**Tracked research rover with satellite positioning**

**Who and why**
- University field groups lose months building their own test vehicles. They want a small electric tracked rover that arrives with a laptop, a survey antenna and room for experiments.

**Business**
- 300 a year.
- Factory cost about 2,500 euro, without the laptop and positioning set. Tooling at most 80,000 euro in all.
- We machine, form sheet metal and assemble. Suppliers cast, forge, mould, extrude, print, weld, cut gears and make circuit boards.

**Performance**
- Payload 50 kg on the deck, on four M5 points in a 70 mm square.
- 2.5 m/s; 2 hours of mixed driving; 14.8 V nominal, to suit our chargers.
- Turns on the spot on concrete with full payload. Climbs 10° ramps and crosses 10 mm sills.
- Emergency stop: from full speed and load, at rest within 1.5 m on the level. On a 10° ramp it stays upright and holds. The computer stays on.

**Size and mass, on tracks, equipped**
- At most 600 mm long, 450 mm wide and 750 mm high.
- At most 20 kg without payload.

**Environment and service**
- Base: outdoors, 0 to 40 °C, IP54. Equipment on top: dry weather only.
- Battery changed in the field with one hand tool, electronics closed.
- Status lamps and cabling visible from all sides.

**Must carry or fit**
- 14-inch laptop, 340 × 247 mm, used open.
- Antenna 166 mm across, 5/8-11 thread, with nothing standing above its base.
- Receiver, and a 915 MHz correction radio with a 193 mm whip.
- 1.5 litre sample jar, 140 mm across and 196 mm high.
- Our tyred wheels, as an option: 12 mm bore, 4 mm key centred 171 mm from the rover's middle, and a 6 mm pilot from 180 to 195 mm.

**Design reasoning**

**What the tracks have to push**

I allow 17 kg for the equipped rover, so with payload it is 67 kg, or 657 N. The hardest case is the turn on the spot. On a hard floor the weight stands under four wheels, 285 mm apart along the rover and 225 mm across. At a friction of 0.8, with the full 72.5 mm down to the floor as a safe lever, each side needs 0.8 × 329 N × 142.5/181.6 × 0.0725 m = 15 N m. At 1.1 it needs 20.6 N m. I set the peak at 21 N m.

A 10° ramp takes 67 × 9.81 × sin 10° = 114 N, or 3.8 N m a side at the track's pitch radius. A continuous rating of 6 N m leaves 2.2 N m for rolling.

**Metal sides, plastic middle**

A plastic hull could carry the axles itself. But a tyred wheel can put 250 N (a quarter of the weight, times 1.5) at 190 mm from the rover's middle. With bearings at 46 and 76.7 mm, the outer one then sees 250 × 144/30.7 = 1,170 N. Polycarbonate would creep under that, and would keep the motors' heat inside.

So two 15 mm plates of 6061 carry the running gear and shed heat through milled channels. One plate turned over serves the other side. Die casting them would strain the tooling budget at 600 pieces a year, so they are milled.

Between them hangs a moulded polycarbonate tub with a moulded lid. Aluminium moulds suit 300 a year. Only the middle bosses locate the tub. The others float 0.75 mm along the frame, because at 177.5 mm from the middle polycarbonate moves 0.15 mm more than aluminium over 20 K, and moulding shrinkage varies too.

**Two motors that pass each other**

The track's pitch radius is 66.8 mm, so 2.5 m/s is 357 rpm. Two 60 mm motors in line with the axle would fill 120 of the 146 mm between the frames, leaving 13 mm a side for a reducer. A worm drive would hold on a ramp, but at 50 per cent efficiency it needs 115 A at peak from a 70 A motor.

I choose three spur stages, 68:17, 73:17 and 82:18, together 78.2:1. Each motor sits 20 mm off the axle plane. The far drive is the near one turned over, so the two 36 mm motors pass with 3.9 mm between them.

The motor turns 2,050 rpm per volt, which gives 4.66 mN m per ampere. At 85 per cent efficiency, 6 N m takes just under 20 A and 21 N m takes 68 A.

**Teeth, keys and axles**

At peak the last mesh carries 21/0.034 = 618 N on 10 mm of module 1. That is about 204 MPa at the pinion's root, which suits hobbed, case-hardened 16MnCr5.

The output key is the weak piece. Alone it would see 3,500 N on 4 × 1.5 mm, or 583 MPa, more than its C45 bears. The gear's 0.02 mm press fit has to carry most of the peak.

The axles are hardened 420 stainless, turned and ground. They run in 6001 bearings, whose static rating of about 2.3 kN covers the 1,170 N. A milled aluminium case holds each drive axle's inner bearing, a turned housing holds both bearings of an idler, and lip seals close the exits.

**Wheels and tracks**

A 4 mm cross pin ties each wheel to its axle. At 21 N m it takes at most 1,750 N per shear plane, or 186 MPa. In plastic that pin would work loose, so the glass-filled nylon wheel is moulded round a turned aluminium hub.

The track is rubber pressed round an endless aramid ply: 66 tooth stations and 22 cleats. It goes on slack. The idler's housing then slides out, within 3 mm each way, to about 170 N a run. An acetal skid stands 2 mm above the teeth of the lower run.

**Deck and tower**

Over the 250 mm between its posts, a 5 mm acrylic deck alone would see 490 × 250/4 over 1,167 mm³, or 26 MPa. That is too much for a lasting load beside drilled holes. A folded 3 mm aluminium channel therefore lies under it. As a beam it takes about 45 MPa, and an estimated 65 with local bending.

Lamps and cables must be seen, so I reject closed sheet-metal boxes. Five clear acrylic plates, the deck among them, are stacked with hexagon standoffs and large washers. Laser cutting needs no tooling.

The whip sets the tower's height. Its tip is at 570 mm, so the top shelf lies at 594 mm. The laptop can't share the tracks' length with the tower, and overhangs them by 78 mm.

**Stopping without a brake**

A spring brake behind each motor would have to fit in the 20 mm before the opposite gear case, which the motor's leads need. I brake electrically.

The mushroom button opens the contactor and the gate supply; the logic stays live. Two 0.5 ohm resistors in parallel then load the motors: 13.6 V across 0.25 ohm is 740 W, or about 300 N at 2.5 m/s. After 0.7 s, transistors short the windings.

Left alone, 300 N would slow the rover 67/17 = 3.9 times as hard without payload, which is more than its tracks can grip, and it might pitch forward. So the board pulses the brake current, also once it shorts the windings, to a slowing of 2.5 m/s² by the motors' Hall sensors. Stopping in 1.5 m needs at least 2.5²/3 = 2.1 m/s². Under full load the resistors give 2.5 m/s² down to 1.4 m/s. That takes 0.86 m, then 0.29 m pass until the windings are shorted, and 0.15 m after: 1.3 m.

Tipping sets the upper limit. I put the rover's centre of gravity 160 mm up, and the payload's 80 mm above the deck. Together they lie 235 mm up and 116 mm behind the front axle. On a 10° ramp the rover then tips at 9.66 × 116/235 = 4.8 m/s², of which gravity takes 1.7, so it may slow by 3.1 m/s². Driving keeps to 2.5 m/s² too.

**Power and leads**

The bought pack, 4S8P, holds 290 Wh and feeds a 70 A fuse and an 80 A contactor. It plugs into its socket from below, behind a door with four screws.

The board's five thin two-wire leads each have their own type of socket, because the always-live logic lead would do harm in any other. The two Hall sockets are still alike, and so are the two motor sockets. The charge lead runs at its socket's full 3 A. Side-panel leads plug in from outside, and the lid's leads hang in loops so that it can be lifted.

**Order of assembly**

Inserts, battery socket, fuse and contactor go into the tub. Each drive is closed on the bench and screwed on over its gasket. The board follows, and I test direction and stop from a bench supply, with a bench button and stop loop, before the lid closes. Then come skids, side panels, wheels with their tracks, battery, carrier and deck, and the tower shelf by shelf. A track comes off with two clips once the idler is drawn in; on the near side, the cables that hang beside it must first be lifted away.

**Check against the brief**

*Size:* met, 508 × 397 × 665 mm with the laptop open, and 515 mm long with it shut. *Mass:* 17 kg estimated; to be tested on a scale.

*Payload:* met for carrying, on four M5 nuts in the 70 mm square; the channel takes an estimated 65 MPa, and its 5052-H32 yields at about 160. Under the laptop shelf it has only 67 mm of height, and two leads there must be moved aside; anything taller needs the tower off. *Turning on the spot:* at a friction of 0.8 the motors' 21 N m covers the 15. At 1.1 there is only 2 per cent to spare, on an assumed efficiency, so that isn't shown. Even at 0.8 a turn takes 48 A from motors rated for 20; how long they bear it is to be worked out and tested, and so is the output gear's press fit at its loosest.

*Speed:* at 14.8 V the unloaded limit is 388 rpm against 357, so the loaded speed is to be tested. Missed on an empty pack: 12 V gives 2.2 m/s at most. Gearing for 2.5 would take 68 × 2.5/2.2 = 77 A at peak from a 70 A motor; will the buyer accept this?

*Running time:* to be tested; 2 hours allow a mean of 145 W. *Voltage:* met. *Ramp:* to be tested; the torque allows it. *Sills:* met; the lowest screw heads are at 12.3 mm. The spare lead is taped up short, so that its plug hangs at 158 mm, above the track; at full length it would reach down to 11 mm beside it.

*Emergency stop:* about 1.3 m on the level, to be tested both loaded and empty. *Upright on a ramp:* to be tested; the sum allows it with the payload's centre up to 80 mm above the deck. With a higher one the rover can tip at full speed downhill, so users must then drive slowly there; a safe speed is to be worked out and tested, and the buyer asked how high the payloads' centres lie. If the logic fails, the brake stays on without pulses and the rover can tip, also empty; the board needs a brake limit that works without the logic, still to be worked out and then tested. *Holding on a ramp:* missed; it creeps about 2 cm/s. Each drive needs a spring brake that closes at rest and holds over 3.8 N m at the axle; its place is to be worked out, and it adds cost. *Computer stays on:* met; the laptop runs on its own battery.

*IP54 and 0 to 40 °C:* to be tested. *Battery change:* not met yet. The door needs only a 2.5 mm hex key, but the rover must be raised, as the pack comes out below. That takes a stand of folded aluminium, which isn't in the model yet. The pack is 72 mm high, its foot is 20 mm above the ground, and a hand needs 100 mm below it: 152 mm, so the stand must be 160 mm high. Its two rails must leave 150 mm free between them. They need 30 mm stops at their ends and 10 mm edges outside, so that the rover can't roll off or drop on a hand. The payload must come off before the lift, and needs thumb screws if one tool is to do; the stand's footing on soft ground is to be tested. *Visibility:* missed in part; the laptop and the stop box hide some of the receiver's lamps from their sides. Hung under the top shelf it would clear both, but whoever looks down on it would see its board and not its lamps; turned up, they would be behind the antenna from across. Repeat lamps are needed under the top shelf, at two opposite corners; how the receiver drives them is to be worked out.

*Antenna:* met; its base is at 604 mm, above everything but its own plug and cable. *Laptop:* met; it opens to 112° before its lid meets the whip. *Receiver, radio and jar:* met; the jar ends at 531 mm and the whip at 570 mm, under the top shelf at 594 mm. *Tyred wheels:* the stubs fit them; fatigue is to be worked out and tested at the axles' cross holes and at their 9 mm clip grooves, which take 250 × 69.3/71.6 = 242 MPa before the notch is counted.

*Cost and tooling:* not costed; suppliers' prices must be set against both limits before release. Aluminium moulds, one frame for both sides and laser-cut shelves serve them.

**Not yet safe on a ramp**

The model that follows has neither the spring brakes, nor the brake limit without logic, nor the repeat lamps. All three, and the buyer's answers on speed and payload height, hold up its release. The stand for the battery change is still to be drawn.

design.py (build123d, millimetres) builds the pieces and their assembly, and ends with product, the parts list, where each made piece names the folder of its shop programs. Its other words: bodies: what moves as one, the first standing still; joins: how the copies of a body hold; joints: a tree, each at 0 in the pose drawn; stops: copies that meet at the end of a range; couples: gears, screws, belts and cables; rolls: how it runs on the floor; cables: drawn only; order: each copy with the way it comes from, and how far; show: about six seconds of the product at work; along: threaded on before the wire is fixed; carries: the load of its use; yearly: how many are made in a year; spec: the ratings, loads, sizes and flows of such a product; drives: what moves each axis; tools: tool points with their payload. Part 1 of 3:

FILE: design.py
"""Tracked research rover: a sealed two-track base under a clear shelf tower with a satellite antenna and a laptop."""

from functools import cache
from math import acos, copysign, cos, degrees, pi, radians, sin, tan

from build123d import *


# ---------------------------------------------------------------- running gear
# A side's pieces are drawn with z outward from the middle of the hull; names in _AT are such distances.
WHEELBASE = 285
AXLE_X = WHEELBASE / 2
TRACK_AT, TRACK_WIDTH = 112.5, 45
TRACK_PITCH, WHEEL_GROOVES, CLEAT_EVERY = 15, 28, 3
WHEEL_R, BAND, CLEAT_HIGH = 65.5, 3, 4
AXLE_Z = WHEEL_R + BAND + CLEAT_HIGH
LUG_ROOT, LUG_TIP, LUG_HIGH, LUG_GAP = 5, 3.2, 3.5, 4
CLEAT_ROOT, CLEAT_TIP, CLEAT_LONG = 7, 4.5, 40
PITCH_R, PLY, PLY_GAP = WHEEL_GROOVES * TRACK_PITCH / 2 / pi, 0.8, (4, 20)
WHEEL_HALF, WHEEL_WALL, WHEEL_DRAFT = 22, 3, 0.7
HUB_FACE, HUB_FLOOR = 7.5, -15.5
HUB_D, HUB_WAIST, WAIST_SPAN, KNURL_SPAN = 24, 21, (-4, -1), (-14, -5)  # a metal hub, moulded in
RING_IN, RING_OUT, RING_LIP, COLLAR_R = 41, 54, 17, 15
SPOKES, SPOKE_WALL, SPOKE_SWEEP = 14, 2, 32
KEY_HOLE, KEY_HOLE_R, KEY_HOLE_TURN = 7, 34, 32  # between the spokes, for the key that clamps the idler
GROOVE_DEEP, GROOVE_FLOOR, GROOVE_MOUTH = 3.8, 4.4, 6.2
AXLE_D, AXLE_FROM, COLLAR_D = 12, 42, 16
STUB_AT, TIP_D, TIP_AT = 180, 6, 195
STUB_SEAT = (164, 178)  # keyseat for a DIN 6885 key 4 x 4, for the tyres of the wheeled version
PIN_D, PIN_LONG, PIN_BORE, PIN_SLOT = 4, HUB_D, 2, 4.25  # a coiled spring pin, 4.2 across when free
HUB_BACK = HUB_FLOOR - PIN_D
PIN_AT = TRACK_AT + HUB_FLOOR - PIN_D / 2
END_PLAY, PRESS, K5, SLIP, LEAD_IN = 0.3, 0.02, 0.005, 0.03, 0.4
WAVE_WASHER, WAVE_GAP = (13, 24, 0.5), 0.7  # DIN 137, presses the hub onto the cross pin
CLIP_AT, CLIP_D, CLIP_WIDE = TRACK_AT + HUB_FACE + WAVE_GAP, 9, 1.15  # groove for a DIN 6799 clip

# ---------------------------------------------------------------- gearing
OUTPUT_MODULE, OUTPUT_TEETH, SLOW_PINION = 1, 68, 17
MIDDLE_MODULE, MIDDLE_TEETH, FAST_PINION = 0.8, 73, 17
INPUT_MODULE, INPUT_TEETH, MOTOR_TEETH = 0.5, 82, 18
BACKLASH = 0.06  # of the module, on each gear
MOTOR_ANGLE = 53  # off the axle plane, so that the two motors pass each other
SLOW_XY = (OUTPUT_MODULE * (OUTPUT_TEETH + SLOW_PINION) / 2, 0)
FAST_XY = (SLOW_XY[0] + MIDDLE_MODULE * (MIDDLE_TEETH + FAST_PINION) / 2, 0)
MOTOR_REACH = INPUT_MODULE * (INPUT_TEETH + MOTOR_TEETH) / 2
MOTOR_XY = (FAST_XY[0] + MOTOR_REACH * cos(radians(MOTOR_ANGLE)), MOTOR_REACH * sin(radians(MOTOR_ANGLE)))
CASE_AT, FLOOR_AT, FRAME_AT = 40, 50, 73
AXLE_BEARING, LAY_BEARING, SEAL = (12, 28, 8), (6, 15, 5), (12, 22, 5)  # 6001, 696, DIN 3760 lip seal
AXLE_SEAT, LAY_SEAT = AXLE_BEARING[1], LAY_BEARING[1]  # H7: the outer rings slide in, and only the inner ones are pressed
OUTER_BEARING_AT, JOURNAL_TO = FRAME_AT - END_PLAY, FRAME_AT + AXLE_BEARING[2]
LAY_FROM, LAY_TO, LAY_SHOULDER = FLOOR_AT - LAY_BEARING[2], FRAME_AT + LAY_BEARING[2], 8.5
OUTPUT_SPAN, MIDDLE_SPAN, INPUT_SPAN = (51, 61), (63, 72), (51, 58)
SLOW_SPAN, FAST_SPAN, MOTOR_SPAN = (50.6, 63), (62, 72.4), (50.5, 58)
SLOW_SEAT, FAST_SEAT, FAST_BODY = 10, 8, 11
OUTPUT_KEY, MIDDLE_KEY, INPUT_KEY = (4, 8, 2.5), (3, 8, 1.8), (2, 6, 1.2)  # DIN 6885: width, length, depth in the shaft
MOTOR_D, MOTOR_LONG, MOTOR_SHAFT, MOTOR_FLAT, MOTOR_PILOT, MOTOR_HOLES = 36, 60, 3.175, 0.4, 13, 25  # size 540 motor face
PINION_HUB, PINION_HUB_SPAN, PINION_NECK, PINION_BORE = 8.6, (43, 47.5), 7.6, 3.2  # the hob runs out in the neck
PINION_FROM, SET_SCREW, SET_SCREW_AT = PINION_HUB_SPAN[0], (2.5, 3), sum(PINION_HUB_SPAN) / 2
MOTOR_WALL = 4
CASE_OUTLINE = [(-40, 40, 39), (-40, -40, 39), (32, -40, 8), (42, -35, 12), (86, -35, 10), (114, -14, 8), (114, 40, 20), (80, 40, 10), (72, 36, 10), (40, 36, 10), (32, 40, 8)]
CASE_ROOMS = [((0, 0), 36.5), (SLOW_XY, 31.5), (FAST_XY, 22.5)]
MOTOR_ROOM = 16.5
CASE_SCREWS = [(27, 34), (27, -34), (68, 30), (72, -29), (108, -8)]
CASE_DOWELS, DOWEL_D, DOWEL_SLIP, DOWEL_LONG = [(58, 32), (96, -20)], 4, 4.02, 12
AXLE_RELIEF, LAY_RELIEF = 22, 12
RESISTOR_X, RESISTOR_SIZE, RESISTOR_HOLES, RESISTOR_EAR, RESISTOR_TAG = 24, (15, 50, 15), (21.4, 39.7), 2.5, 34  # aluminium-housed, 50 W
RESISTOR_SCREWS, RESISTOR_TAP = [(RESISTOR_X + s * RESISTOR_HOLES[0] / 2, s * RESISTOR_HOLES[1] / 2) for s in (-1, 1)], 6.5

# ---------------------------------------------------------------- frames and hull
FRAME_HALF, HULL_HALF_HIGH, FRAME_CORNER, FRAME_THICK = 194.5, 52, 35, 15
FRAME_OUT = FRAME_AT + FRAME_THICK
FRAME_MID = FRAME_AT + FRAME_THICK / 2
HULL_SCREWS = [(x, s * y) for x, y in ((-177.5, 35), (-87.5, 45.5), (0, 45.5), (87.5, 45.5), (177.5, 35)) for s in (1, -1)]
BOSS_D, BOSS_ROOM, BOSS_DEEP, HEAD_ROOM, HEAD_DEEP = 9.2, 9.6, 7, 8, 4.5
BOSS_FLOAT = 0.75  # each way along x: the middle bosses locate the tub, and the others follow its shrinkage and warmth
FIXED_BOSSES, FLOATING_BOSSES = [p for p in HULL_SCREWS if not p[0]], [p for p in HULL_SCREWS if p[0]]
SEAL_DEEP, AXLE_HOLE = 5.5, 19  # the lip seals go in from outside
# The idler's housing slides in the frame: drawn in, the track goes on slack; a screw draws it out to 170 N a run, and four more clamp it
TAKE_UP, SLIDE_PLAY, RECESS_DEEP = 3, 0.4, 9
CUP_D, STEP_D, FLANGE_D, FLANGE_THICK, HOUSING_FROM = 33.5, 54, 80, 4, 38.5
STEP_AT, HOUSING_TO = FRAME_OUT - RECESS_DEEP + 0.1, FRAME_OUT + FLANGE_THICK
HOUSING_SCREWS, HOUSING_TAP = [(x, y) for x in (-12, 12) for y in (-31.5, 31.5)], 9
HOUSING_SEAL, HOUSING_GROOVE = 42, (2, 1.05)  # an O-ring's bore, and its groove's width and depth
TENSION_AT, TENSION_TAP = 84, 13.5
CIRCLIP, CIRCLIP_GROOVE = (24, 29.4, 1.2), 1.3  # DIN 472 for a bore of 28
HOUSING_WINDOW = CUP_D + 2 * TAKE_UP + 4
LID_SCREW_X, SKID_SCREW_X, POST_X = (-152, -45, 45, 152), (-45, 45), (-125, 125)
PANEL_SCREWS = [(x, y) for x in (-57, 57) for y in (-25, 25)]
FRAME_SOCKET_XY, FRAME_SOCKET_THREAD, FRAME_SOCKET_SEAT, FRAME_PLUG_EXIT = (-36.5, -29), 12, 3.5, (16, 13)  # M8 connector; its lead leaves so far aside and up
CHANNELS = [(-20, 98, 0), (-20, 98, 13), (-20, 98, -13), (-20, 44, 26), (-20, 44, -26), (70, 98, 26), (70, 98, -26)]
CHANNEL_WIDE, CHANNEL_DEEP = 10, 11
GASKET_THICK, GASKET_GAP = 2, 1.3
TUB_AT = FRAME_AT - GASKET_GAP
WALL, RIM_WALL, DRAFT = 3.2, 2.8, 0.6
WINDOW = [(-41, 41, 40), (-41, -41, 40), (33, -41, 8), (43, -36, 8), (92, -36, 8), (100, -38, 8), (115, -38, 8), (115, 41, 20), (79, 41, 8), (71, 37, 8), (41, 37, 8), (33, 41, 8)]
POCKET_X, POCKET_ROOF = (-14, 113), 20
BATTERY_SOCKET_XY, SOCKET_THREAD, SOCKET_FLAT, SEAL_CORD, SEAL_GROOVE = (1, 0), 18, 8, 1.5, 1.2
PACK_PLAY, PACK_LEAD_IN, PACK_GRIP, PACK_BAR = 0.25, 3, (52, 36, 20), (8, 6)
DOOR_SCREWS = [(x, y) for x in (-24, 123) for y in (-30, 30)]
DOOR_SIZE, DOOR_THICK, DOOR_HOLE = (163, 142.8), 4, 5
FOAM_THICK, FOAM_GAP, FOAM_WINDOW, SPACER_D = 3, 2, (111, 134), 8
CONTACTOR_X, CONTACTOR_EAR, FUSE_X, FUSE_EAR, FLOOR_BOSS_TOP = -135, 23, -92, 28, -41
INLINE_XYZ, INLINE_LONG = (-76, -15, 62), 36
FLOOR_SCREWS = [(x, s * y) for x, y in ((CONTACTOR_X, CONTACTOR_EAR), (FUSE_X, FUSE_EAR)) for s in (-1, 1)]
LID_Z = AXLE_Z + HULL_HALF_HIGH
LID_FLANGE, LID_HIGH, LID_WALL = 4, 21.5, 3
LID_GROOVE, LID_GROOVE_DEEP, LID_GASKET, LID_GASKET_THICK = 3.6, 1.8, 3, 3
LIP_LONG, LIP_THICK, LIP_DEEP, LIP_PLAY = 330, 2.4, 5, 0.15  # backs the tub's rim against the side gaskets
LIP_AT = TUB_AT - RIM_WALL - LIP_PLAY
PAYLOAD_SOCKET_XY = (-110, 38)
FAN_X, FAN_HOLES, FAN_TOP = 100, 32, 7  # 40 mm fan
FAN_SCREWS = [(FAN_X + i * FAN_HOLES / 2, j * FAN_HOLES / 2) for i, j in ((-1, -1), (1, -1), (1, 1), (-1, 1))]
BOARD_X, BOARD_Z, BOARD_SIZE, BOARD_THICK, BOARD_CORNER = 92, 30, (160, 124), 1.6, 3
BOARD_HOLES = [(x, y) for x in (-72, 14) for y in (-56, 56)]
POWER_SOCKETS, MOTOR_SOCKETS, POWER_PIN, PHASE_PIN = {"supply": (-58, 10), "brake": (-58, -10)}, [(-16, 56), (-16, -56)], 4.5, 3.8
POWER_PITCH, PHASE_PITCH, POWER_PLUG_HIGH, LOGIC_PIN = 7.2, 9, 18, 1.7
JST = {"PH": {"pitch": 2, "deep": 4.5, "high": 8, "ends": 3.9}, "XH": {"pitch": 2.5, "deep": 5.5, "high": 10}, "VH": {"pitch": 3.96, "deep": 8.5, "high": 16.5, "ends": 3.9}}
# Series, poles and place; sockets with unlike pins differ in series or poles, so that their leads can't be swapped
SIGNAL_SOCKETS = {"logic": ("VH", 2, -75.2, -6), "coil": ("PH", 2, -74, 6), "charge": ("XH", 2, -74, 19), "power": ("XH", 3, -74, -19), "fan": ("PH", 3, 26, -54),
                  "battery": ("XH", 4, -64, -39), "payload": ("XH", 6, -64, 39), "near hall": ("XH", 5, -74, 38), "far hall": ("XH", 5, -74, -38)}
SIGNAL_PLUGS = {("VH", 2): "Logic plug", ("PH", 2): "Coil plug", ("PH", 3): "Fan plug",
                ("XH", 2): "Two-pole plug", ("XH", 3): "Three-pole plug", ("XH", 4): "Four-pole plug", ("XH", 5): "Hall plug", ("XH", 6): "Six-pole plug"}

# ---------------------------------------------------------------- side panels and skids
PANEL_HALF, PANEL_TOP, PANEL_BOTTOM, PANEL_ARCH = 81, 57, -51.5, 75
PANEL_DEEP, PANEL_RAISE, PANEL_WALL, PANEL_LEAN = 39, 5, 2.5, 0.7
RAISED_FOOT, RAISED_TOP, RAISED_MID = (98, 96), (82, 88), 5
VENT, VENT_PITCH, VENT_ROWS, VENT_FROM = (12, 2.4), (15, 5.5), 14, -30
SHORT_VENT, SHORT_VENT_X, SHORT_VENT_ROWS = (8, 2.4), 57, range(3, 9)
ARCH_BEAD, BEAD_SPAN = (3, 1.6, 1.5), 27  # from the arch's edge, wide, high; degrees each way
BUTTON_XY, BUTTON_THREAD = (64, 43), 16
SKID_SIZE, SKID_RAMP = (180, 57, 8), 3

# ---------------------------------------------------------------- payload
SHEET = 5
DECK_SIZE, DECK_Z = (384, 280), 176
CARRIER_SIZE, CARRIER_THICK, CARRIER_HIGH, CARRIER_BEND = (280, 194), 3, 20, 3  # bears the payload under the acrylic
CARRIER_Z = DECK_Z - CARRIER_THICK
DECK_SCREWS, TIE_DOWNS = [(x, y) for x in (-100, 100) for y in (-70, 70)], [(x, y) for x in (0, 70) for y in (-35, 35)]  # M5
CLINCH = (6.4, 0.9, 8.7, 2)  # a press-in nut M5: its shank and its body, across and high
POST_D, POST_FOOT, POST_NOTCH, POST_BOLT = 14, 11, 12, 65
TOWER_X, LAPTOP_POST_X, TOWER_Y = (-162, -30), 122, 110
TOWER = [(x, s * TOWER_Y) for x in TOWER_X for s in (-1, 1)]
LAPTOP_POSTS = [(LAPTOP_POST_X, s * TOWER_Y) for s in (-1, 1)]
STANDOFFS, STANDOFF_STUD, STANDOFF_TAP = (65, 75, 35, 55, 160), 14, 16
# ISO 7093 washers lie on both faces of each shelf; tightened to 0.6 N m they press the acrylic with 8 MPa
WASHERS = {4: (4.3, 12, 1), 5: (5.3, 15, 1.2), 6: (6.4, 18, 1.6)}
SEAT = WASHERS[4][2]
SHELF_Z = DECK_Z + SHEET + STANDOFFS[0] + 2 * SEAT
MIDDLE_Z = SHELF_Z + SHEET + STANDOFFS[1] + 2 * SEAT
COLLAR_Z = MIDDLE_Z + SHEET + STANDOFFS[2] + 2 * SEAT
JOINT_Z = COLLAR_Z + SHEET + SEAT + STANDOFFS[3]
TOP_Z = JOINT_Z + STANDOFFS[4] + SEAT
MIDDLE_X, COLLAR_X, TOP_X, COLLAR_WIDE = (-213, -13), (-190, -6), (-205, -5), 250
CABLE_HOLE, SHELF_HOLE_XY = 32, (2, -20)
JAR_XY, JAR_HOLE, JAR_FOOT, JAR_SHOULDER = (-100, -30), 108, 92, (140, 136)
STOP_XY, STOP_BOX, STOP_HEAD, STOP_SCREWS = (-105, 113), (56, 48, 56), 40, 36  # on the tower's far side
WHIP_XY, WHIP_STUD, ANTENNA_XY, ANTENNA_D = (-17, -75), 17, (-56, 0), 166
RADOME_HIGH = 33
STUD_FOOT, STUD_THREAD, STUD_PITCH, STUD_LONG = (30, 5), 15.875, 25.4 / 11, 20  # 5/8-11 UNC survey thread
RECEIVER_XY, RADIO_XY, HUB_XY, CONVERTER_XY = (-118, -78), (-62, -82), (-86, -112), (-45, 45)
LAPTOP_XY, LAPTOP_WIDE, LAPTOP_SPAN, LAPTOP_FEET = (66, 32), 340, (-20, 227), 4
LAPTOP_HIGH, LAPTOP_SLOPE, SCREEN_HIGH, SCREEN_LEAN, HINGE_RISE = 23, 3, 234, 8, 4.5
KEY_PITCH, KEY_GAP, PORTS, PORT_Z = 19, 3, (-52, -30, 130), 11
TAPE = 0.3

COARSE = {2.5: 0.45, 3: 0.5, 4: 0.7, 5: 0.8, 6: 1, 12: 1.5}
CLEAR = {3: 3.4, 4: 4.5, 5: 5.5, 6: 6.6}
PLAIN_WASHERS = {4: (4.3, 9, 0.8), 5: (5.3, 10, 1), 6: (6.4, 12, 1.6)}  # ISO 7089
UP = (Align.CENTER, Align.CENTER, Align.MIN)
DOWN = (Align.CENTER, Align.CENTER, Align.MAX)
CUT = Mode.SUBTRACT


# ================================================================ sketches and tools that several pieces share
def polar(r, angle, about=(0, 0)):
    return about[0] + r * cos(radians(angle)), about[1] + r * sin(radians(angle))


def level(z):
    return Plane.XY.offset(z)


def polygon(points, plane=Plane.XY):
    """A face through points; a third number rounds that corner."""
    with BuildSketch(plane) as sketch:
        with BuildLine():
            Polyline([p[:2] for p in points], close=True)
        make_face()
        for x, y, radius in (p for p in points if len(p) > 2):
            fillet(sketch.vertices().sort_by_distance((x, y, 0))[0], radius)
    return sketch.sketch


def half_section(profile):
    """The face to revolve about z, from (diameter, z) points."""
    return polygon([(d / 2, z, *radius) for d, z, *radius in profile], Plane.XZ)


def oblong(size, radius, z=0, at=(0, 0)):
    with BuildSketch(level(z)) as sketch:
        with Locations(at):
            RectangleRounded(*size, radius)
    return sketch.sketch


def discs(d, places, z=0):
    with BuildSketch(level(z)) as sketch:
        with Locations(*places):
            Circle(d / 2)
    return sketch.sketch


def slot(length, width, plane, turn=0):
    with BuildSketch(plane) as sketch:
        SlotOverall(length, width, rotation=turn)
    return sketch.sketch


def slots(d, travel, places, z=0):
    """Holes drawn out along x, so far each way."""
    with BuildSketch(level(z)) as sketch:
        with Locations(*places):
            SlotCenterToCenter(2 * travel, d)
    return sketch.sketch


def socket_hole(place, z, play=0.15):
    """For a panel socket, with the flat that clocks it."""
    with BuildSketch(level(z)) as sketch:
        with Locations(place):
            Circle(SOCKET_THREAD / 2 + play)
            with Locations((SOCKET_FLAT + play, 0)):
                Rectangle(SOCKET_THREAD, SOCKET_THREAD, align=(Align.MIN, Align.CENTER), mode=CUT)
    return sketch.sketch


@cache
def revolved(*profile):
    with BuildPart() as part:
        revolve(half_section(profile), Axis.Z)
    return part.part


def drilled(d, depth):
    """A blind hole down from z = 0, with the point of a 140 degree drill."""
    return revolved((0, 0), (d, 0), (d, -depth), (0, -depth - d / 2 / tan(radians(70))))


def pilot_depth(d, depth):
    return depth + 2.5 * COARSE[d]


def tapped(d, depth):
    """A blind tapped hole down from z = 0, with its pilot."""
    core, floor = d - COARSE[d], pilot_depth(d, depth)
    return revolved((0, 0), (d, 0), (d, -depth), (core, -depth), (core, -floor), (0, -floor - core / 2 / tan(radians(70))))


def seat(d, depth):
    """A bore down from z = 0, with a lead-in."""
    return revolved((0, 0), (d + 2 * LEAD_IN, 0), (d, -LEAD_IN), (d, -depth), (0, -depth))


def spots(points, z, flip=False):
    return [Location((x, y, z), (180 * flip, 0, 0)) for x, y in points]


def gear_sketch(module, teeth, z):
    """Involute teeth of 20 degrees, the first on +x."""
    pitch = module * teeth / 2
    base, tip, root = pitch * cos(radians(20)), pitch + module, pitch - 1.25 * module
    involute = lambda r: tan(acos(base / r)) - acos(base / r)
    half = lambda r: degrees((pi / 2 - BACKLASH) / teeth + involute(pitch) - involute(max(r, base)))
    start, step = max(base, root), 360 / teeth
    flank = (start, (start + tip) / 2, tip)
    with BuildLine() as tooth:
        for hand in (-1, 1):
            ThreePointArc(*(polar(r, hand * half(r)) for r in flank))
            if root < base:
                Line(*(polar(r, hand * half(r)) for r in (root, base)))
        RadiusArc(polar(tip, -half(tip)), polar(tip, half(tip)), -tip)
        RadiusArc(polar(root, half(root)), polar(root, step - half(root)), -root)
    return level(z) * Face(Wire([place * edge for place in PolarLocations(0, teeth).local_locations for edge in tooth.edges()]))


def keyway_top(bore, key):
    return bore / 2 - key[2] + key[0] + 0.2


def keyseat(d, key, z):
    """The outline of a keyseat's floor, on +x of a shaft."""
    return slot(key[1], key[0], Plane((d / 2 - key[2], 0, z), x_dir=(0, 0, 1), z_dir=(1, 0, 0)))


def middle(span):
    return sum(span) / 2


def width(span):
    return span[1] - span[0]


# ================================================================ hull
def lean(height):
    return height * tan(radians(DRAFT))


def tub_profile(wall):
    half, low = FRAME_HALF - wall, wall - HULL_HALF_HIGH
    foot, corner = half - lean(HULL_HALF_HIGH - low), FRAME_CORNER - wall
    return polygon([(-half, HULL_HALF_HIGH), (-foot, low, corner), (foot, low, corner), (half, HULL_HALF_HIGH)], Plane.XZ)


def side_of_tub(side, at):
    """The plane of a side's pieces, at that distance from the middle; side is -1 for the near one."""
    return Plane((0, side * at, 0), x_dir=(1, 0, 0), z_dir=(0, side, 0))


def window_outline(plane):
    return polygon([(x - AXLE_X, y, r) for x, y, r in WINDOW], plane)


def tub_openings(side):
    """The window for a gear case and the hole for an idler housing, tapered for the slide."""
    plane = side_of_tub(side, TUB_AT - 5)
    with BuildPart() as part:
        extrude(window_outline(plane), 5, dir=plane.z_dir, taper=-2)
        with Locations(plane * Pos(AXLE_X, 0)):
            Cone(HOUSING_WINDOW / 2 - 0.2, HOUSING_WINDOW / 2, 5, align=UP)
    return part.part


@cache
def tub_room():
    """The inside of the tub, with the battery pocket's hump and the bosses standing in it."""
    top, floor = TUB_AT - RIM_WALL, WALL - HULL_HALF_HIGH
    foot, roof = top - lean(2 * HULL_HALF_HIGH), POCKET_ROOF + WALL
    with BuildPart() as part:
        extrude(tub_profile(WALL), TUB_AT, both=True)
        extrude(polygon([(-top, HULL_HALF_HIGH), (-foot, -HULL_HALF_HIGH), (foot, -HULL_HALF_HIGH), (top, HULL_HALF_HIGH)], Plane.YZ), FRAME_HALF, both=True, mode=Mode.INTERSECT)
        fillet([edge for edge in part.edges() if abs(edge.center().Y) > 1 and edge.center().Z < HULL_HALF_HIGH - 1], 1.2)
        left, right, slant = POCKET_X[0] - WALL, POCKET_X[1] + WALL, lean(roof + HULL_HALF_HIGH)
        extrude(polygon([(left, -HULL_HALF_HIGH), (right, -HULL_HALF_HIGH), (right - slant, roof, 5), (left + slant, roof, 5)], Plane.XZ), TUB_AT, both=True, mode=CUT)
        with Locations(*spots(DOOR_SCREWS, floor)):
            Cone(5, 4.8, 6.2, align=UP, mode=CUT)
        with Locations(*spots(FLOOR_SCREWS, floor)):
            Cone(4.8, 4.6, FLOOR_BOSS_TOP - floor, align=UP, mode=CUT)
        with Locations(*spots(FLOOR_SCREWS, FLOOR_BOSS_TOP)):
            Cylinder(2.5, 7.8, align=DOWN)
        posts = [(BOARD_X + x, y) for x, y in BOARD_HOLES]
        with Locations(*spots(posts, roof)):
            Cone(4, 3.8, BOARD_Z - roof, align=UP, mode=CUT)
        with Locations(*spots(posts, BOARD_Z)):
            Cylinder(2, 7.5, align=DOWN)
        extrude(socket_hole(BATTERY_SOCKET_XY, POCKET_ROOF), WALL, taper=-1)
    return part.part


def make_hull_tub():
    with BuildPart() as part:
        extrude(tub_profile(0), TUB_AT, both=True)
        add(tub_room(), mode=CUT)
        mouth, deep = (width(POCKET_X), 2 * (TUB_AT - RIM_WALL)), POCKET_ROOF + HULL_HALF_HIGH
        extrude(oblong(mouth, 1.5, -HULL_HALF_HIGH, (middle(POCKET_X), 0)), deep, taper=DRAFT, mode=CUT)
        with Locations(*spots(DOOR_SCREWS, -HULL_HALF_HIGH)):
            Cylinder(2.5, 7, align=UP, mode=CUT)
        for side in (-1, 1):
            add(tub_openings(side), mode=CUT)
            # Blind bosses reach into the frame, locate it and set the gasket's squeeze.
            with Locations(*(side_of_tub(side, TUB_AT) * Pos(p) for p in HULL_SCREWS)):
                Cone(BOSS_D / 2, BOSS_D / 2 - 0.15, GASKET_GAP + BOSS_DEEP, align=UP)
                Cylinder(2.5, GASKET_GAP + BOSS_DEEP, align=UP, mode=CUT)
    return part.part


def rim_line(grow, z=0):
    """The middle line of the lid's groove over the tub's rim, grown outward."""
    grow += (LID_GROOVE - RIM_WALL) / 2 - LIP_PLAY
    return oblong((2 * (FRAME_HALF + grow) - WALL, 2 * (TUB_AT + grow) - RIM_WALL), 2.5 + grow, z)


LID_SCREWS = [(x, s * FRAME_MID) for s in (-1, 1) for x in LID_SCREW_X]
POSTS = [(x, s * FRAME_MID) for s in (-1, 1) for x in POST_X]


def lid_body():
    """The lid's outside: a flange with wings over the frames, notched for the deck's posts, and a raised top."""
    end, side, wing = FRAME_HALF + 3, TUB_AT + 4, FRAME_HALF - FRAME_CORNER
    quarter = [(end, side, 6), (wing + 12, side, 6), (wing, FRAME_OUT, 6)]
    upper = quarter + [(-x, y, r) for x, y, r in reversed(quarter)]
    with BuildPart() as part:
        extrude(polygon(upper + [(-x, -y, r) for x, y, r in upper]), LID_FLANGE, taper=2)
        loft([oblong((378, 134), 10, LID_FLANGE), oblong((332, 124), 10, LID_HIGH)])
        fillet(part.edges().group_by(Axis.Z)[-1], 4)
        for x, y in POSTS:
            extrude(slot(2 * POST_NOTCH, POST_NOTCH, Plane((x, y + copysign(POST_NOTCH / 2, y), 0)), 90), LID_FLANGE, taper=-2, mode=CUT)
    return part.part


def make_hull_lid():
    ceiling = LID_HIGH - LID_WALL
    with BuildPart() as room:
        loft([oblong((378, 130), 7, 0), oblong((329, 118.5), 7, ceiling)])
        fillet(room.edges().group_by(Axis.Z)[-1], 1.5)
    with BuildPart() as part:
        add(lid_body())
        add(room.part, mode=CUT)
        extrude(rim_line(LID_GROOVE / 2) - rim_line(-LID_GROOVE / 2), LID_GROOVE_DEEP, mode=CUT)
        with Locations(*spots(FAN_SCREWS, FAN_TOP)):
            Cone(3, 3.3, ceiling - FAN_TOP, align=UP)
            Cone(1.25, 1.1, ceiling - FAN_TOP, align=UP, mode=CUT)
        extrude(discs(CLEAR[4], LID_SCREWS), LID_FLANGE, mode=CUT)
        extrude(socket_hole(PAYLOAD_SOCKET_XY, LID_HIGH), LID_WALL, dir=(0, 0, -1), taper=-1, mode=CUT)
        for s in (-1, 1):  # the lips, drafted, with a lead-in
            loft([oblong((LIP_LONG - 2 * inset, LIP_THICK - 2 * inset), 1 - inset, z, (0, s * (LIP_AT - LIP_THICK / 2))) for inset, z in ((0, 0), (0.06, 1 - LIP_DEEP), (0.6, -LIP_DEEP))], ruled=True)
    return part.part


def make_lid_gasket():
    """Closed-cell foam: soft, and squeezed far enough to follow the lid's ends, which overhang the screws."""
    with BuildPart() as part:
        extrude(rim_line(LID_GASKET / 2) - rim_line(-LID_GASKET / 2), LID_GASKET_THICK)
    return part.part


def make_side_gasket():
    """Closed-cell foam, squeezed by a third: about 1 kN in all, or 100 N on each insert."""
    with BuildPart() as part:
        extrude(oblong((2 * FRAME_HALF - 3, 2 * HULL_HALF_HIGH), FRAME_CORNER - 1.5), GASKET_THICK)
        for opening in (window_outline(Plane.XY), discs(HOUSING_WINDOW, [(AXLE_X, 0)]), discs(BOSS_ROOM, HULL_SCREWS), oblong((124, 68), 10, at=(middle(POCKET_X) - 5, 0))):
            extrude(opening, GASKET_THICK, dir=(0, 0, 1), mode=CUT)
    return part.part


def make_battery_door():
    with BuildPart() as part:
        extrude(oblong(DOOR_SIZE, 8, at=(middle(POCKET_X), 0)), DOOR_THICK)
        extrude(discs(DOOR_HOLE, DOOR_SCREWS), DOOR_THICK, mode=CUT)
    return part.part


def make_door_gasket():
    """Closed-cell foam: its outer part seals on the hull, and its ends, next to the screws, press the pack home with five times its weight."""
    with BuildPart() as part:
        extrude(oblong(DOOR_SIZE, 8, at=(middle(POCKET_X), 0)), FOAM_THICK)
        extrude(oblong(FOAM_WINDOW, 8, at=(middle(POCKET_X), 0)) + discs(SPACER_D - 0.4, DOOR_SCREWS), FOAM_THICK, mode=CUT)
    return part.part


def make_main_board():
    with BuildPart() as part:
        extrude(oblong(BOARD_SIZE, BOARD_CORNER), BOARD_THICK)
        extrude(discs(3.2, BOARD_HOLES), BOARD_THICK, mode=CUT)
        extrude(discs(POWER_PIN, [(x, y + s * POWER_PITCH / 2) for x, y in POWER_SOCKETS.values() for s in (-1, 1)]), BOARD_THICK, mode=CUT)
        extrude(discs(PHASE_PIN, [(x + k * PHASE_PITCH, y) for x, y in MOTOR_SOCKETS for k in (-1, 0, 1)]), BOARD_THICK, mode=CUT)
        series, _, x, y = SIGNAL_SOCKETS["logic"]
        extrude(discs(LOGIC_PIN, [(x, y + s * JST[series]["pitch"] / 2) for s in (-1, 1)]), BOARD_THICK, mode=CUT)
    return part.part


# ================================================================ drive
def in_frame(points):
    """Points of the gear case, as they lie on the frame."""
    return [(x - AXLE_X, y) for x, y in points]


MOTOR_SCREWS = [polar(MOTOR_HOLES / 2, MOTOR_ANGLE + turn, MOTOR_XY) for turn in (-90, 90)]
FRAME_TAPS, IDLER_TAPS, FRAME_TAP_DEEP = in_frame(CASE_SCREWS), [(AXLE_X + x, y) for x, y in HOUSING_SCREWS], 9.5
EDGE_TAPS = [(x, 4, 10.5) for x in LID_SCREW_X] + [(x, 6, 13.5) for x in POST_X]  # place, thread, depth
DRIVE_XY, IDLER_XY = (-AXLE_X, 0), (AXLE_X, 0)


def channel_outline(x0, x1, y, z=0):
    return slot(x1 - x0, CHANNEL_WIDE, Plane(((x0 + x1) / 2, y, z)))


def make_drive_frame():
    """Carries both axles of a side and spreads the heat; turned over, it serves the other side."""
    lays, recess_floor = in_frame([SLOW_XY, FAST_XY]), FRAME_THICK - RECESS_DEEP
    with BuildPart() as part:
        extrude(oblong((2 * FRAME_HALF, 2 * HULL_HALF_HIGH), FRAME_CORNER), FRAME_THICK)
        for points, tool in (([DRIVE_XY], seat(AXLE_SEAT, AXLE_BEARING[2])), (lays, seat(LAY_SEAT, LAY_BEARING[2])), (FIXED_BOSSES, seat(BOSS_ROOM, BOSS_DEEP)),
                             (in_frame(CASE_DOWELS), drilled(DOWEL_D, DOWEL_LONG / 2 + 1.5)), (FRAME_TAPS, tapped(4, FRAME_TAP_DEEP))):
            with Locations(*spots(points, 0, flip=True)):
                add(tool, mode=CUT)
        for points, tool in (([DRIVE_XY], seat(SEAL[1], SEAL_DEEP)), (PANEL_SCREWS, tapped(4, FRAME_TAP_DEEP)), (IDLER_TAPS, tapped(5, HOUSING_TAP))):
            with Locations(*spots(points, FRAME_THICK)):
                add(tool, mode=CUT)
        extrude(discs(LAY_RELIEF, lays), LAY_BEARING[2] + 1, mode=CUT)
        extrude(discs(AXLE_HOLE, [DRIVE_XY]) + discs(CLEAR[4], FIXED_BOSSES) + slots(CLEAR[4], BOSS_FLOAT, FLOATING_BOSSES) + discs(FRAME_SOCKET_THREAD, [FRAME_SOCKET_XY]), FRAME_THICK, mode=CUT)
        extrude(slots(BOSS_ROOM, BOSS_FLOAT, FLOATING_BOSSES), BOSS_DEEP, mode=CUT)
        extrude(slots(BOSS_ROOM + 2 * LEAD_IN, BOSS_FLOAT, FLOATING_BOSSES), LEAD_IN, taper=45, mode=CUT)
        extrude(discs(HEAD_ROOM, FIXED_BOSSES, FRAME_THICK) + slots(HEAD_ROOM, BOSS_FLOAT, FLOATING_BOSSES, FRAME_THICK), -HEAD_DEEP, mode=CUT)
        for channel in CHANNELS:
            extrude(channel_outline(*channel, FRAME_THICK), -CHANNEL_DEEP, mode=CUT)
        # The idler's slide: a slot for the cup, a recess that guides the step, and an O-ring that the step covers wherever it stands
        extrude(slots(CUP_D + SLIDE_PLAY, TAKE_UP, [IDLER_XY]), FRAME_THICK, mode=CUT)
        extrude(slots(STEP_D + SLIDE_PLAY / 2, TAKE_UP, [IDLER_XY], recess_floor), RECESS_DEEP, mode=CUT)
        with Locations((*IDLER_XY, recess_floor - HOUSING_GROOVE[1])):
            add(make_ring(HOUSING_SEAL, HOUSING_SEAL + 2 * HOUSING_GROOVE[0], HOUSING_GROOVE[1]), mode=CUT)
        with Locations(Location((FRAME_HALF, 0, TENSION_AT - FRAME_AT), (0, 90, 0))):
            Cylinder(CLEAR[4] / 2, FRAME_HALF - AXLE_X, align=DOWN, mode=CUT)
        for x, d, deep in EDGE_TAPS:
            with Locations(*(Location((x, s * HULL_HALF_HIGH, FRAME_THICK / 2), (-90 * s, 0, 0)) for s in (-1, 1))):
                add(tapped(d, deep), mode=CUT)
    return part.part


def case_room(z=0):
    with BuildSketch(level(z)) as sketch:
        for centre, radius in [*CASE_ROOMS, (MOTOR_XY, MOTOR_ROOM)]:
            with Locations(centre):
                Circle(radius)
        fillet([v for v in sketch.vertices() if sum(abs((Vector(v.X, v.Y) - Vector(c)).length - r) < 0.01 for c, r in [*CASE_ROOMS, (MOTOR_XY, MOTOR_ROOM)]) == 2], 2)
    return sketch.sketch


def make_gear_case():
    high, floor = FRAME_AT - CASE_AT, FLOOR_AT - CASE_AT
    with BuildPart() as part:
        extrude(polygon(CASE_OUTLINE), high, dir=(0, 0, 1))
        extrude(case_room(floor), high, mode=CUT)
        extrude(discs(2 * MOTOR_ROOM, [MOTOR_XY], MOTOR_WALL), floor - MOTOR_WALL, mode=CUT)
        for points, z, tool in (([(0, 0)], floor, seat(AXLE_SEAT, AXLE_BEARING[2])), ([SLOW_XY, FAST_XY], floor, seat(LAY_SEAT, LAY_BEARING[2])),
                                (CASE_DOWELS, high, drilled(DOWEL_SLIP, DOWEL_LONG / 2 + 1.5)), (CASE_DOWELS, high, seat(DOWEL_SLIP, 1))):
            with Locations(*spots(points, z)):
                add(tool, mode=CUT)
        extrude(discs(AXLE_RELIEF, [(0, 0)]) + discs(LAY_RELIEF, [SLOW_XY, FAST_XY]) + discs(MOTOR_PILOT, [MOTOR_XY]) + discs(CLEAR[3], MOTOR_SCREWS), floor, mode=CUT)
        extrude(discs(CLEAR[4], CASE_SCREWS), high, mode=CUT)
        with Locations(*spots(RESISTOR_SCREWS, 0, flip=True)):
            add(tapped(3, RESISTOR_TAP), mode=CUT)
    return part.part


# (diameter, distance from the middle of the hull), from the inner end outward
HOUSING_OUTSIDE = [(CUP_D - 1, HOUSING_FROM), (CUP_D, HOUSING_FROM + 0.5), (CUP_D, STEP_AT), (STEP_D - 1, STEP_AT), (STEP_D, STEP_AT + 0.5), (STEP_D, FRAME_OUT), (FLANGE_D, FRAME_OUT), (FLANGE_D, HOUSING_TO)]
HOUSING_BORE = [(AXLE_SEAT + 2 * LEAD_IN, HOUSING_FROM), (AXLE_SEAT, HOUSING_FROM + LEAD_IN), (AXLE_SEAT, FRAME_AT + AXLE_BEARING[2]), (AXLE_HOLE, FRAME_AT + AXLE_BEARING[2]), (AXLE_HOLE, HOUSING_TO)]


def make_idler_housing():
    """Holds both bearings and the seal of an idler, so that they slide as one."""
    with BuildPart() as part:
        revolve(half_section([(d, at - HOUSING_FROM) for d, at in HOUSING_OUTSIDE + HOUSING_BORE[::-1]]), Axis.Z)
        add(make_ring(AXLE_HOLE, CIRCLIP[1], CIRCLIP_GROOVE, AXLE_FROM - HOUSING_FROM - CIRCLIP_GROOVE), mode=CUT)
        with Locations((0, 0, HOUSING_TO - HOUSING_FROM)):
            add(seat(SEAL[1], SEAL_DEEP), mode=CUT)
        extrude(slots(CLEAR[5], TAKE_UP, HOUSING_SCREWS, FRAME_OUT - HOUSING_FROM), FLANGE_THICK, mode=CUT)
        with Locations(Location((STEP_D / 2, 0, TENSION_AT - HOUSING_FROM), (0, 90, 0))):
            add(tapped(4, TENSION_TAP), mode=CUT)
    return part.part


def axle_profile(driven):
    """(diameter, distance from the middle of the hull), from the inner end outward."""
    journal, stub = AXLE_D + K5, AXLE_D - SLIP
    gear_seat = [(journal, FLOOR_AT + 0.5), (AXLE_D + PRESS, FLOOR_AT + 1), (AXLE_D + PRESS, OUTPUT_SPAN[1]), (COLLAR_D, OUTPUT_SPAN[1])]
    return [(AXLE_D - 1, AXLE_FROM), (journal, AXLE_FROM + 0.5), *(gear_seat if driven else [(journal, FLOOR_AT), (COLLAR_D, FLOOR_AT)]),
            (COLLAR_D, OUTER_BEARING_AT), (journal, OUTER_BEARING_AT), (journal, JOURNAL_TO), (stub, JOURNAL_TO + 1), (stub, STUB_AT - 1), (AXLE_D - 1, STUB_AT),
            (TIP_D, STUB_AT), (TIP_D, TIP_AT - 0.5), (TIP_D - 1, TIP_AT)]


def shaft_section(profile):
    return half_section([(0, 0), *((d, at - profile[0][1]) for d, at in profile), (0, profile[-1][1] - profile[0][1])])


STUB_KEY = (4, width(STUB_SEAT), 2.5)


def axle(driven):
    with BuildPart() as part:
        revolve(shaft_section(axle_profile(driven)), Axis.Z)
        with Locations((0, 0, CLIP_AT - AXLE_FROM)):
            add(revolved((CLIP_D, 0), (COLLAR_D, 0), (COLLAR_D, CLIP_WIDE), (CLIP_D, CLIP_WIDE)), mode=CUT)
        with Locations((0, 0, PIN_AT - AXLE_FROM)):
            Cylinder(PIN_D / 2, COLLAR_D, rotation=(0, 90, 0), mode=CUT)
        extrude(keyseat(AXLE_D, STUB_KEY, middle(STUB_SEAT) - AXLE_FROM), AXLE_D, mode=CUT)
        if driven:
            extrude(keyseat(AXLE_D, OUTPUT_KEY, middle(OUTPUT_SPAN) - AXLE_FROM), AXLE_D, mode=CUT)
    return part.part


def make_drive_axle():
    return axle(driven=True)


def make_idler_axle():
    return axle(driven=False)


def tip_d(module, teeth):
    return module * (teeth + 2)


def lay_profile(between):
    journal = LAY_BEARING[0] + K5
    return [(journal - 0.8, LAY_FROM), (journal, LAY_FROM + 0.4), (journal, FLOOR_AT), *between, (journal, FRAME_AT - END_PLAY), (journal, LAY_TO - END_PLAY - 0.4), (journal - 0.8, LAY_TO - END_PLAY)]


SLOW_TIP, FAST_TIP = tip_d(OUTPUT_MODULE, SLOW_PINION), tip_d(MIDDLE_MODULE, FAST_PINION)
SLOW_PROFILE = lay_profile([(LAY_SHOULDER, FLOOR_AT), (LAY_SHOULDER, SLOW_SPAN[0]), (SLOW_TIP, SLOW_SPAN[0]), (SLOW_TIP, SLOW_SPAN[1]), (SLOW_SEAT + PRESS, SLOW_SPAN[1]),
                            (SLOW_SEAT + PRESS, MIDDLE_SPAN[1]), (LAY_SHOULDER, FRAME_AT - END_PLAY)])
FAST_PROFILE = lay_profile([(FAST_SEAT - 0.6, FLOOR_AT), (FAST_SEAT + PRESS, INPUT_SPAN[0]), (FAST_SEAT + PRESS, INPUT_SPAN[1]), (FAST_BODY, INPUT_SPAN[1]), (FAST_BODY, FAST_SPAN[0]),
                            (FAST_TIP, FAST_SPAN[0]), (FAST_TIP, FAST_SPAN[1]), (LAY_SHOULDER, FAST_SPAN[1]), (LAY_SHOULDER, FRAME_AT - END_PLAY)])


def pinion_shaft(profile, module, teeth, span, seat_d, key, key_span):
    with BuildPart() as part:
        revolve(shaft_section([(min(d, module * (teeth - 3)), at) for d, at in profile]), Axis.Z)
        extrude(gear_sketch(module, teeth, span[0] - LAY_FROM), width(span), dir=(0, 0, 1))
        extrude(keyseat(seat_d, key, middle(key_span) - LAY_FROM), seat_d, mode=CUT)
    return part.part


def make_slow_shaft():
    return pinion_shaft(SLOW_PROFILE, OUTPUT_MODULE, SLOW_PINION, SLOW_SPAN, SLOW_SEAT, MIDDLE_KEY, MIDDLE_SPAN)


def make_fast_shaft():
    return pinion_shaft(FAST_PROFILE, MIDDLE_MODULE, FAST_PINION, FAST_SPAN, FAST_SEAT, INPUT_KEY, INPUT_SPAN)


def spur_gear(module, teeth, span, bore, key, hub=0):
    """A keyed wheel from z = 0 up; a hub below it bears on a bearing's inner ring."""
    with BuildPart() as part:
        extrude(gear_sketch(module, teeth, 0), width(span), dir=(0, 0, 1))
        if hub:
            Cylinder(COLLAR_D / 2 + 0.5, hub, align=DOWN)
        with Locations((0, 0, width(span))):
            add(seat(bore, width(span) + hub), mode=CUT)
            Box(keyway_top(bore, key), key[0], width(span) + hub, align=(Align.MIN, Align.CENTER, Align.MAX), mode=CUT)
    return part.part


def make_output_gear():
    return spur_gear(OUTPUT_MODULE, OUTPUT_TEETH, OUTPUT_SPAN, AXLE_D, OUTPUT_KEY, hub=OUTPUT_SPAN[0] - FLOOR_AT)


def make_middle_gear():
    return spur_gear(MIDDLE_MODULE, MIDDLE_TEETH, MIDDLE_SPAN, SLOW_SEAT, MIDDLE_KEY)


def make_input_gear():
    return spur_gear(INPUT_MODULE, INPUT_TEETH, INPUT_SPAN, FAST_SEAT, INPUT_KEY)


def make_motor_pinion():
    with BuildPart() as part:
        Cylinder(PINION_HUB / 2, width(PINION_HUB_SPAN), align=UP)
        Cylinder(PINION_NECK / 2, MOTOR_SPAN[0] - PINION_FROM, align=UP)
        extrude(gear_sketch(INPUT_MODULE, MOTOR_TEETH, MOTOR_SPAN[0] - PINION_FROM), width(MOTOR_SPAN), dir=(0, 0, 1))
        Hole(PINION_BORE / 2)
        with Locations(Location((0, 0, SET_SCREW_AT - PINION_FROM), (0, 90, 0))):
            Cylinder(SET_SCREW[0] / 2, PINION_HUB, align=UP, mode=CUT)
    return part.part


# ================================================================ wheels, tracks and side panels
def wheel_section():
    """Collar round the hub, dished floor, ring and the web out to the rim, as (radius, z)."""
    slope, half, wall = tan(radians(WHEEL_DRAFT)), WHEEL_HALF, WHEEL_WALL
    hub, waist, floor, rim, web = HUB_D / 2, HUB_WAIST / 2, HUB_FLOOR + wall, WHEEL_R - 2.6, wall / 2
    draft, collar = slope * half, HUB_FACE - 2
    return [(hub, HUB_FLOOR), (hub, WAIST_SPAN[0]), (waist, WAIST_SPAN[0]), (waist, WAIST_SPAN[1]), (hub, WAIST_SPAN[1]), (hub, collar), (COLLAR_R - draft, collar), (COLLAR_R, floor),
            (RING_IN - 0.5, floor), (RING_IN, RING_LIP), (RING_OUT - 2, half), (RING_OUT - draft, half), (RING_OUT, web),
            (rim - draft, web), (rim, half), (WHEEL_R - draft, half), (WHEEL_R, 0), (WHEEL_R - draft, -half), (rim, -half), (rim - draft, -web),
            (RING_OUT - wall + draft, -web), (RING_OUT - wall, half - wall - 0.5), (RING_IN + wall, RING_LIP - 2), (RING_IN + wall - 0.5, HUB_FLOOR)]


def trapezoid(inner, outer, inner_wide, outer_wide, z):
    return polygon([(inner, -inner_wide / 2), (outer, -outer_wide / 2), (outer, outer_wide / 2), (inner, inner_wide / 2)], level(z))


def spoke_outline(wall, z):
    reach = (COLLAR_R - 1, (COLLAR_R + RING_IN) / 2, RING_IN + 1)
    sides = [[polar(r, turn + hand * degrees(wall / 2 / r / cos(radians(slant)))) for r, turn, slant in zip(reach, (0, SPOKE_SWEEP * 0.4, SPOKE_SWEEP), (0, 30, 48))] for hand in (-1, 1)]
    with BuildSketch(level(z)) as sketch:
        with BuildLine():
            for points in sides:
                ThreePointArc(*points)
            for k in (0, -1):
                Line(sides[0][k], sides[1][k])
        make_face()
    return sketch.sketch


def make_wheel():
    floor, web, root = HUB_FLOOR + WHEEL_WALL, WHEEL_WALL / 2, WHEEL_R - GROOVE_DEEP
    with BuildPart() as spoke:
        loft([spoke_outline(SPOKE_WALL + 0.4, floor), spoke_outline(SPOKE_WALL - 0.4, RING_LIP)])
        revolve(polygon([(0, HUB_FACE - 3), (COLLAR_R, HUB_FACE - 3), (RING_IN + 2, RING_LIP - 2), (RING_IN + 2, WHEEL_HALF), (0, WHEEL_HALF)], Plane.XZ), Axis.Z, mode=CUT)
    with BuildPart() as ridge:
        for way in (-1, 1):
            extrude(trapezoid(root - 2.5, WHEEL_R - 1, GROOVE_FLOOR + 3, GROOVE_MOUTH + 5, 0), WHEEL_HALF, dir=(0, 0, way), taper=WHEEL_DRAFT)
    with BuildPart() as groove:
        for way in (-1, 1):
            extrude(trapezoid(root, WHEEL_R + 0.5, GROOVE_FLOOR, GROOVE_MOUTH, way * web), WHEEL_HALF, dir=(0, 0, way), taper=-WHEEL_DRAFT)
    with BuildPart() as rib:
        extrude(trapezoid(RING_OUT - 1, root - 1.5, 2.2, 2.2, web), WHEEL_HALF - web - 1, dir=(0, 0, 1), taper=WHEEL_DRAFT)
    with BuildPart() as part:
        revolve(polygon(wheel_section(), Plane.XZ), Axis.Z)
        with PolarLocations(0, WHEEL_GROOVES):
            add(ridge.part)
            add(groove.part, mode=CUT)
        with PolarLocations(0, SPOKES):
            add(spoke.part)
            add(rib.part)
        with PolarLocations(KEY_HOLE_R, 2, KEY_HOLE_TURN):
            with Locations((0, 0, HUB_FLOOR)):
                Cone(KEY_HOLE / 2, KEY_HOLE / 2 + 0.1, WHEEL_WALL, align=UP, mode=CUT)
    return part.part


HUB_OUTSIDE = [(HUB_D - 1, HUB_BACK), (HUB_D, HUB_BACK + 0.5), (HUB_D, HUB_FACE)]
HUB_BORE = [(AXLE_D + 2 * LEAD_IN, HUB_BACK), (AXLE_D, HUB_BACK + LEAD_IN), (AXLE_D, HUB_FACE)]

def make_wheel_hub():
    """Reamed H7 for the axle, and slotted for its cross pin; a knurl and a waist key it into the wheel."""
    with BuildPart() as part:
        revolve(half_section(HUB_OUTSIDE + HUB_BORE[::-1]), Axis.Z)
        add(make_ring(HUB_WAIST, HUB_D, width(WAIST_SPAN), WAIST_SPAN[0]), mode=CUT)
        with Locations((0, 0, HUB_FLOOR)):
            Box(HUB_D, PIN_SLOT, PIN_D, align=DOWN, mode=CUT)
    return part.part


def track_stations():
    """A place for each inner tooth, with +x pointing out of the loop and its origin a wheel's radius inside."""
    straight, round_end = round(WHEELBASE / TRACK_PITCH), WHEEL_GROOVES // 2
    half = [Location((AXLE_X - k * TRACK_PITCH, 0), 90) for k in range(straight)] + [Location((-AXLE_X, 0), 90 + k * 180 / round_end) for k in range(round_end)]
    return half + [Rot(0, 0, 180) * place for place in half]


@cache
def make_track_ply():
    """An endless aramid weave on the pitch line."""
    with BuildPart() as part:
        with BuildSketch():
            SlotCenterToCenter(WHEELBASE, 2 * PITCH_R + PLY)
            SlotCenterToCenter(WHEELBASE, 2 * PITCH_R - PLY, mode=CUT)
        extrude(amount=TRACK_WIDTH / 2, both=True)
        with Locations(*(place * Pos(PITCH_R, 0) for place in track_stations()[::CLEAT_EVERY])):
            Box(2 * PLY, *PLY_GAP, mode=CUT)
    return part.part


def make_track():
    """Its ply gives it its length, and the idler's slide its tension."""
    outside = WHEEL_R + BAND
    with BuildPart() as lugs:
        for way in (-1, 1):
            extrude(trapezoid(WHEEL_R - LUG_HIGH, WHEEL_R + 0.2, LUG_TIP, LUG_ROOT, way * LUG_GAP / 2), (TRACK_WIDTH - LUG_GAP) / 2, dir=(0, 0, way))
    with BuildPart() as cleat:
        extrude(trapezoid(outside - 0.2, outside + CLEAT_HIGH, CLEAT_ROOT, CLEAT_TIP, 0), CLEAT_LONG / 2, both=True)
    with BuildPart() as part:
        with BuildSketch():
            SlotCenterToCenter(WHEELBASE, 2 * outside)
            SlotCenterToCenter(WHEELBASE, 2 * WHEEL_R, mode=CUT)
        extrude(amount=TRACK_WIDTH / 2, both=True)
        with Locations(*track_stations()):
            add(lugs.part)
        with Locations(*track_stations()[::CLEAT_EVERY]):
            add(cleat.part)
        add(make_track_ply(), mode=CUT)
    return part.part


def panel_outline(inset, z):
    with BuildSketch(level(z)) as sketch:
        with Locations((0, (PANEL_TOP + PANEL_BOTTOM) / 2)):
            Rectangle(2 * (PANEL_HALF - inset), PANEL_TOP - PANEL_BOTTOM - 2 * inset)
        with Locations((-AXLE_X, 0), (AXLE_X, 0)):
            Circle(PANEL_ARCH + inset, mode=CUT)
    return sketch.sketch


def panel_body(wall):
    """The outside of a side panel, or with a wall its inside."""
    face, shrunk = PANEL_DEEP - wall, lambda size: (size[0] - wall, size[1] - 2 * wall)
    with BuildPart() as part:
        loft([panel_outline(wall, 0), panel_outline(wall + PANEL_LEAN, face)], ruled=True)
        fillet(part.faces().sort_by(Axis.Z)[-1].edges(), 0.8 if wall else 2)
        loft([oblong(shrunk(RAISED_FOOT), 4, face, (0, RAISED_MID)), oblong(shrunk(RAISED_TOP), 3, face + PANEL_RAISE, (0, RAISED_MID))])
    return part.part


VENTS = [((k + row % 2 / 2) * VENT_PITCH[0], VENT_FROM + row * VENT_PITCH[1]) for row in range(VENT_ROWS) for k in range(-2, 3 - row % 2)]


@cache
def panel_room():
    with BuildPart() as part:
        add(panel_body(PANEL_WALL))
        with Locations(*PANEL_SCREWS):
            Cone(6.2, 6.9, PANEL_DEEP - PANEL_WALL, align=UP, mode=CUT)
    return part.part


def arch_bead():
    inner, wide, high = PANEL_ARCH + ARCH_BEAD[0], *ARCH_BEAD[1:]
    with BuildPart() as part:
        section = polygon([(inner, PANEL_DEEP), (inner + wide, PANEL_DEEP), (inner + wide - 0.2, PANEL_DEEP + high, 0.5), (inner + 0.2, PANEL_DEEP + high, 0.5)], Plane.XZ)
        revolve(section.rotate(Axis.Z, -BEAD_SPAN), Axis.Z, revolution_arc=2 * BEAD_SPAN)
    return part.part


def make_side_panel():
    with BuildPart() as part:
        add(panel_body(0))
        with PolarLocations(-AXLE_X, 2):
            add(arch_bead())
        add(panel_room(), mode=CUT)
        with BuildSketch(level(PANEL_DEEP + PANEL_RAISE)):
            with Locations(*VENTS):
                SlotOverall(*VENT)
        extrude(amount=-PANEL_WALL, mode=CUT)
        with BuildSketch(level(PANEL_DEEP)):
            with Locations(*((s * SHORT_VENT_X, VENT_FROM + row * VENT_PITCH[1]) for s in (-1, 1) for row in SHORT_VENT_ROWS)):
                SlotOverall(*SHORT_VENT)
        extrude(amount=-PANEL_WALL, mode=CUT)
        extrude(discs(BUTTON_THREAD + 0.3, [BUTTON_XY], PANEL_DEEP), -PANEL_WALL, mode=CUT)
        with Locations(*spots(PANEL_SCREWS, PANEL_WALL)):
            Cone(4.1, 4.8, PANEL_DEEP - PANEL_WALL, align=UP, mode=CUT)
        extrude(discs(CLEAR[4], PANEL_SCREWS), PANEL_WALL, mode=CUT)
    return part.part


SKID_SCREWS = [(x, 7 - SKID_SIZE[1] / 2) for x in SKID_SCREW_X]


def make_skid():
    """Lies with its running face up."""
    with BuildPart() as part:
        extrude(oblong(SKID_SIZE[:2], 6), SKID_SIZE[2])
        chamfer(part.edges().group_by(Axis.Z)[-1], SKID_RAMP / 2)
        with Locations(*spots(SKID_SCREWS, SKID_SIZE[2])):
            CounterBoreHole(CLEAR[4] / 2, HEAD_ROOM / 2, HEAD_DEEP)
    return part.part


# ================================================================ deck and tower
POST_HIGH, POST_SHOULDER = CARRIER_Z - LID_Z, LID_FLANGE + 0.5
POST_PROFILE = [(POST_FOOT - 0.4, 0), (POST_FOOT, 0.2), (POST_FOOT, POST_SHOULDER), (POST_D, POST_SHOULDER + 1.5), (POST_D, POST_HIGH)]


def make_deck_post():
    """A sleeve that stands on the frame, clear of the lid; the bolt through it clamps metal only."""
    with BuildPart() as part:
        revolve(half_section([(CLEAR[6], 0), *POST_PROFILE, (CLEAR[6], POST_HIGH)]), Axis.Z)
    return part.part


CARRIER_HOLES = [(CLEAR[6], POSTS), (CLINCH[0], DECK_SCREWS + TIE_DOWNS), (CABLE_HOLE, [PAYLOAD_SOCKET_XY])]


def make_deck_carrier():
    """A channel, open downward. Under 490 N in its middle it takes about 65 MPa, and the acrylic on it 5."""
    half, top, foot = CARRIER_SIZE[1] / 2, CARRIER_THICK, CARRIER_THICK - CARRIER_HIGH
    side = [(half - top, 0, CARRIER_BEND), (half - top, foot), (half, foot), (half, top, CARRIER_BEND + top)]
    with BuildPart() as part:
        extrude(polygon(side + [(-y, *rest) for y, *rest in reversed(side)], Plane.YZ), CARRIER_SIZE[0] / 2, both=True)
        for d, places in CARRIER_HOLES:
            extrude(discs(d, places), CARRIER_THICK, mode=CUT)
    return part.part


def shelf(span, wide, holes):
    with BuildPart() as part:
        extrude(oblong((width(span), wide), 2, at=(middle(span), 0)), SHEET)
        for d, places in holes:
            extrude(discs(d, places), SHEET, mode=CUT)
    return part.part


DECK_X = (-DECK_SIZE[0] / 2, DECK_SIZE[0] / 2)
SHELF_HOLE, DECK_HOLE, BOLT_ROOM = 5, 6.5, 14
STOP_HOLES = [(STOP_XY[0] + s * STOP_SCREWS / 2, STOP_XY[1]) for s in (-1, 1)]
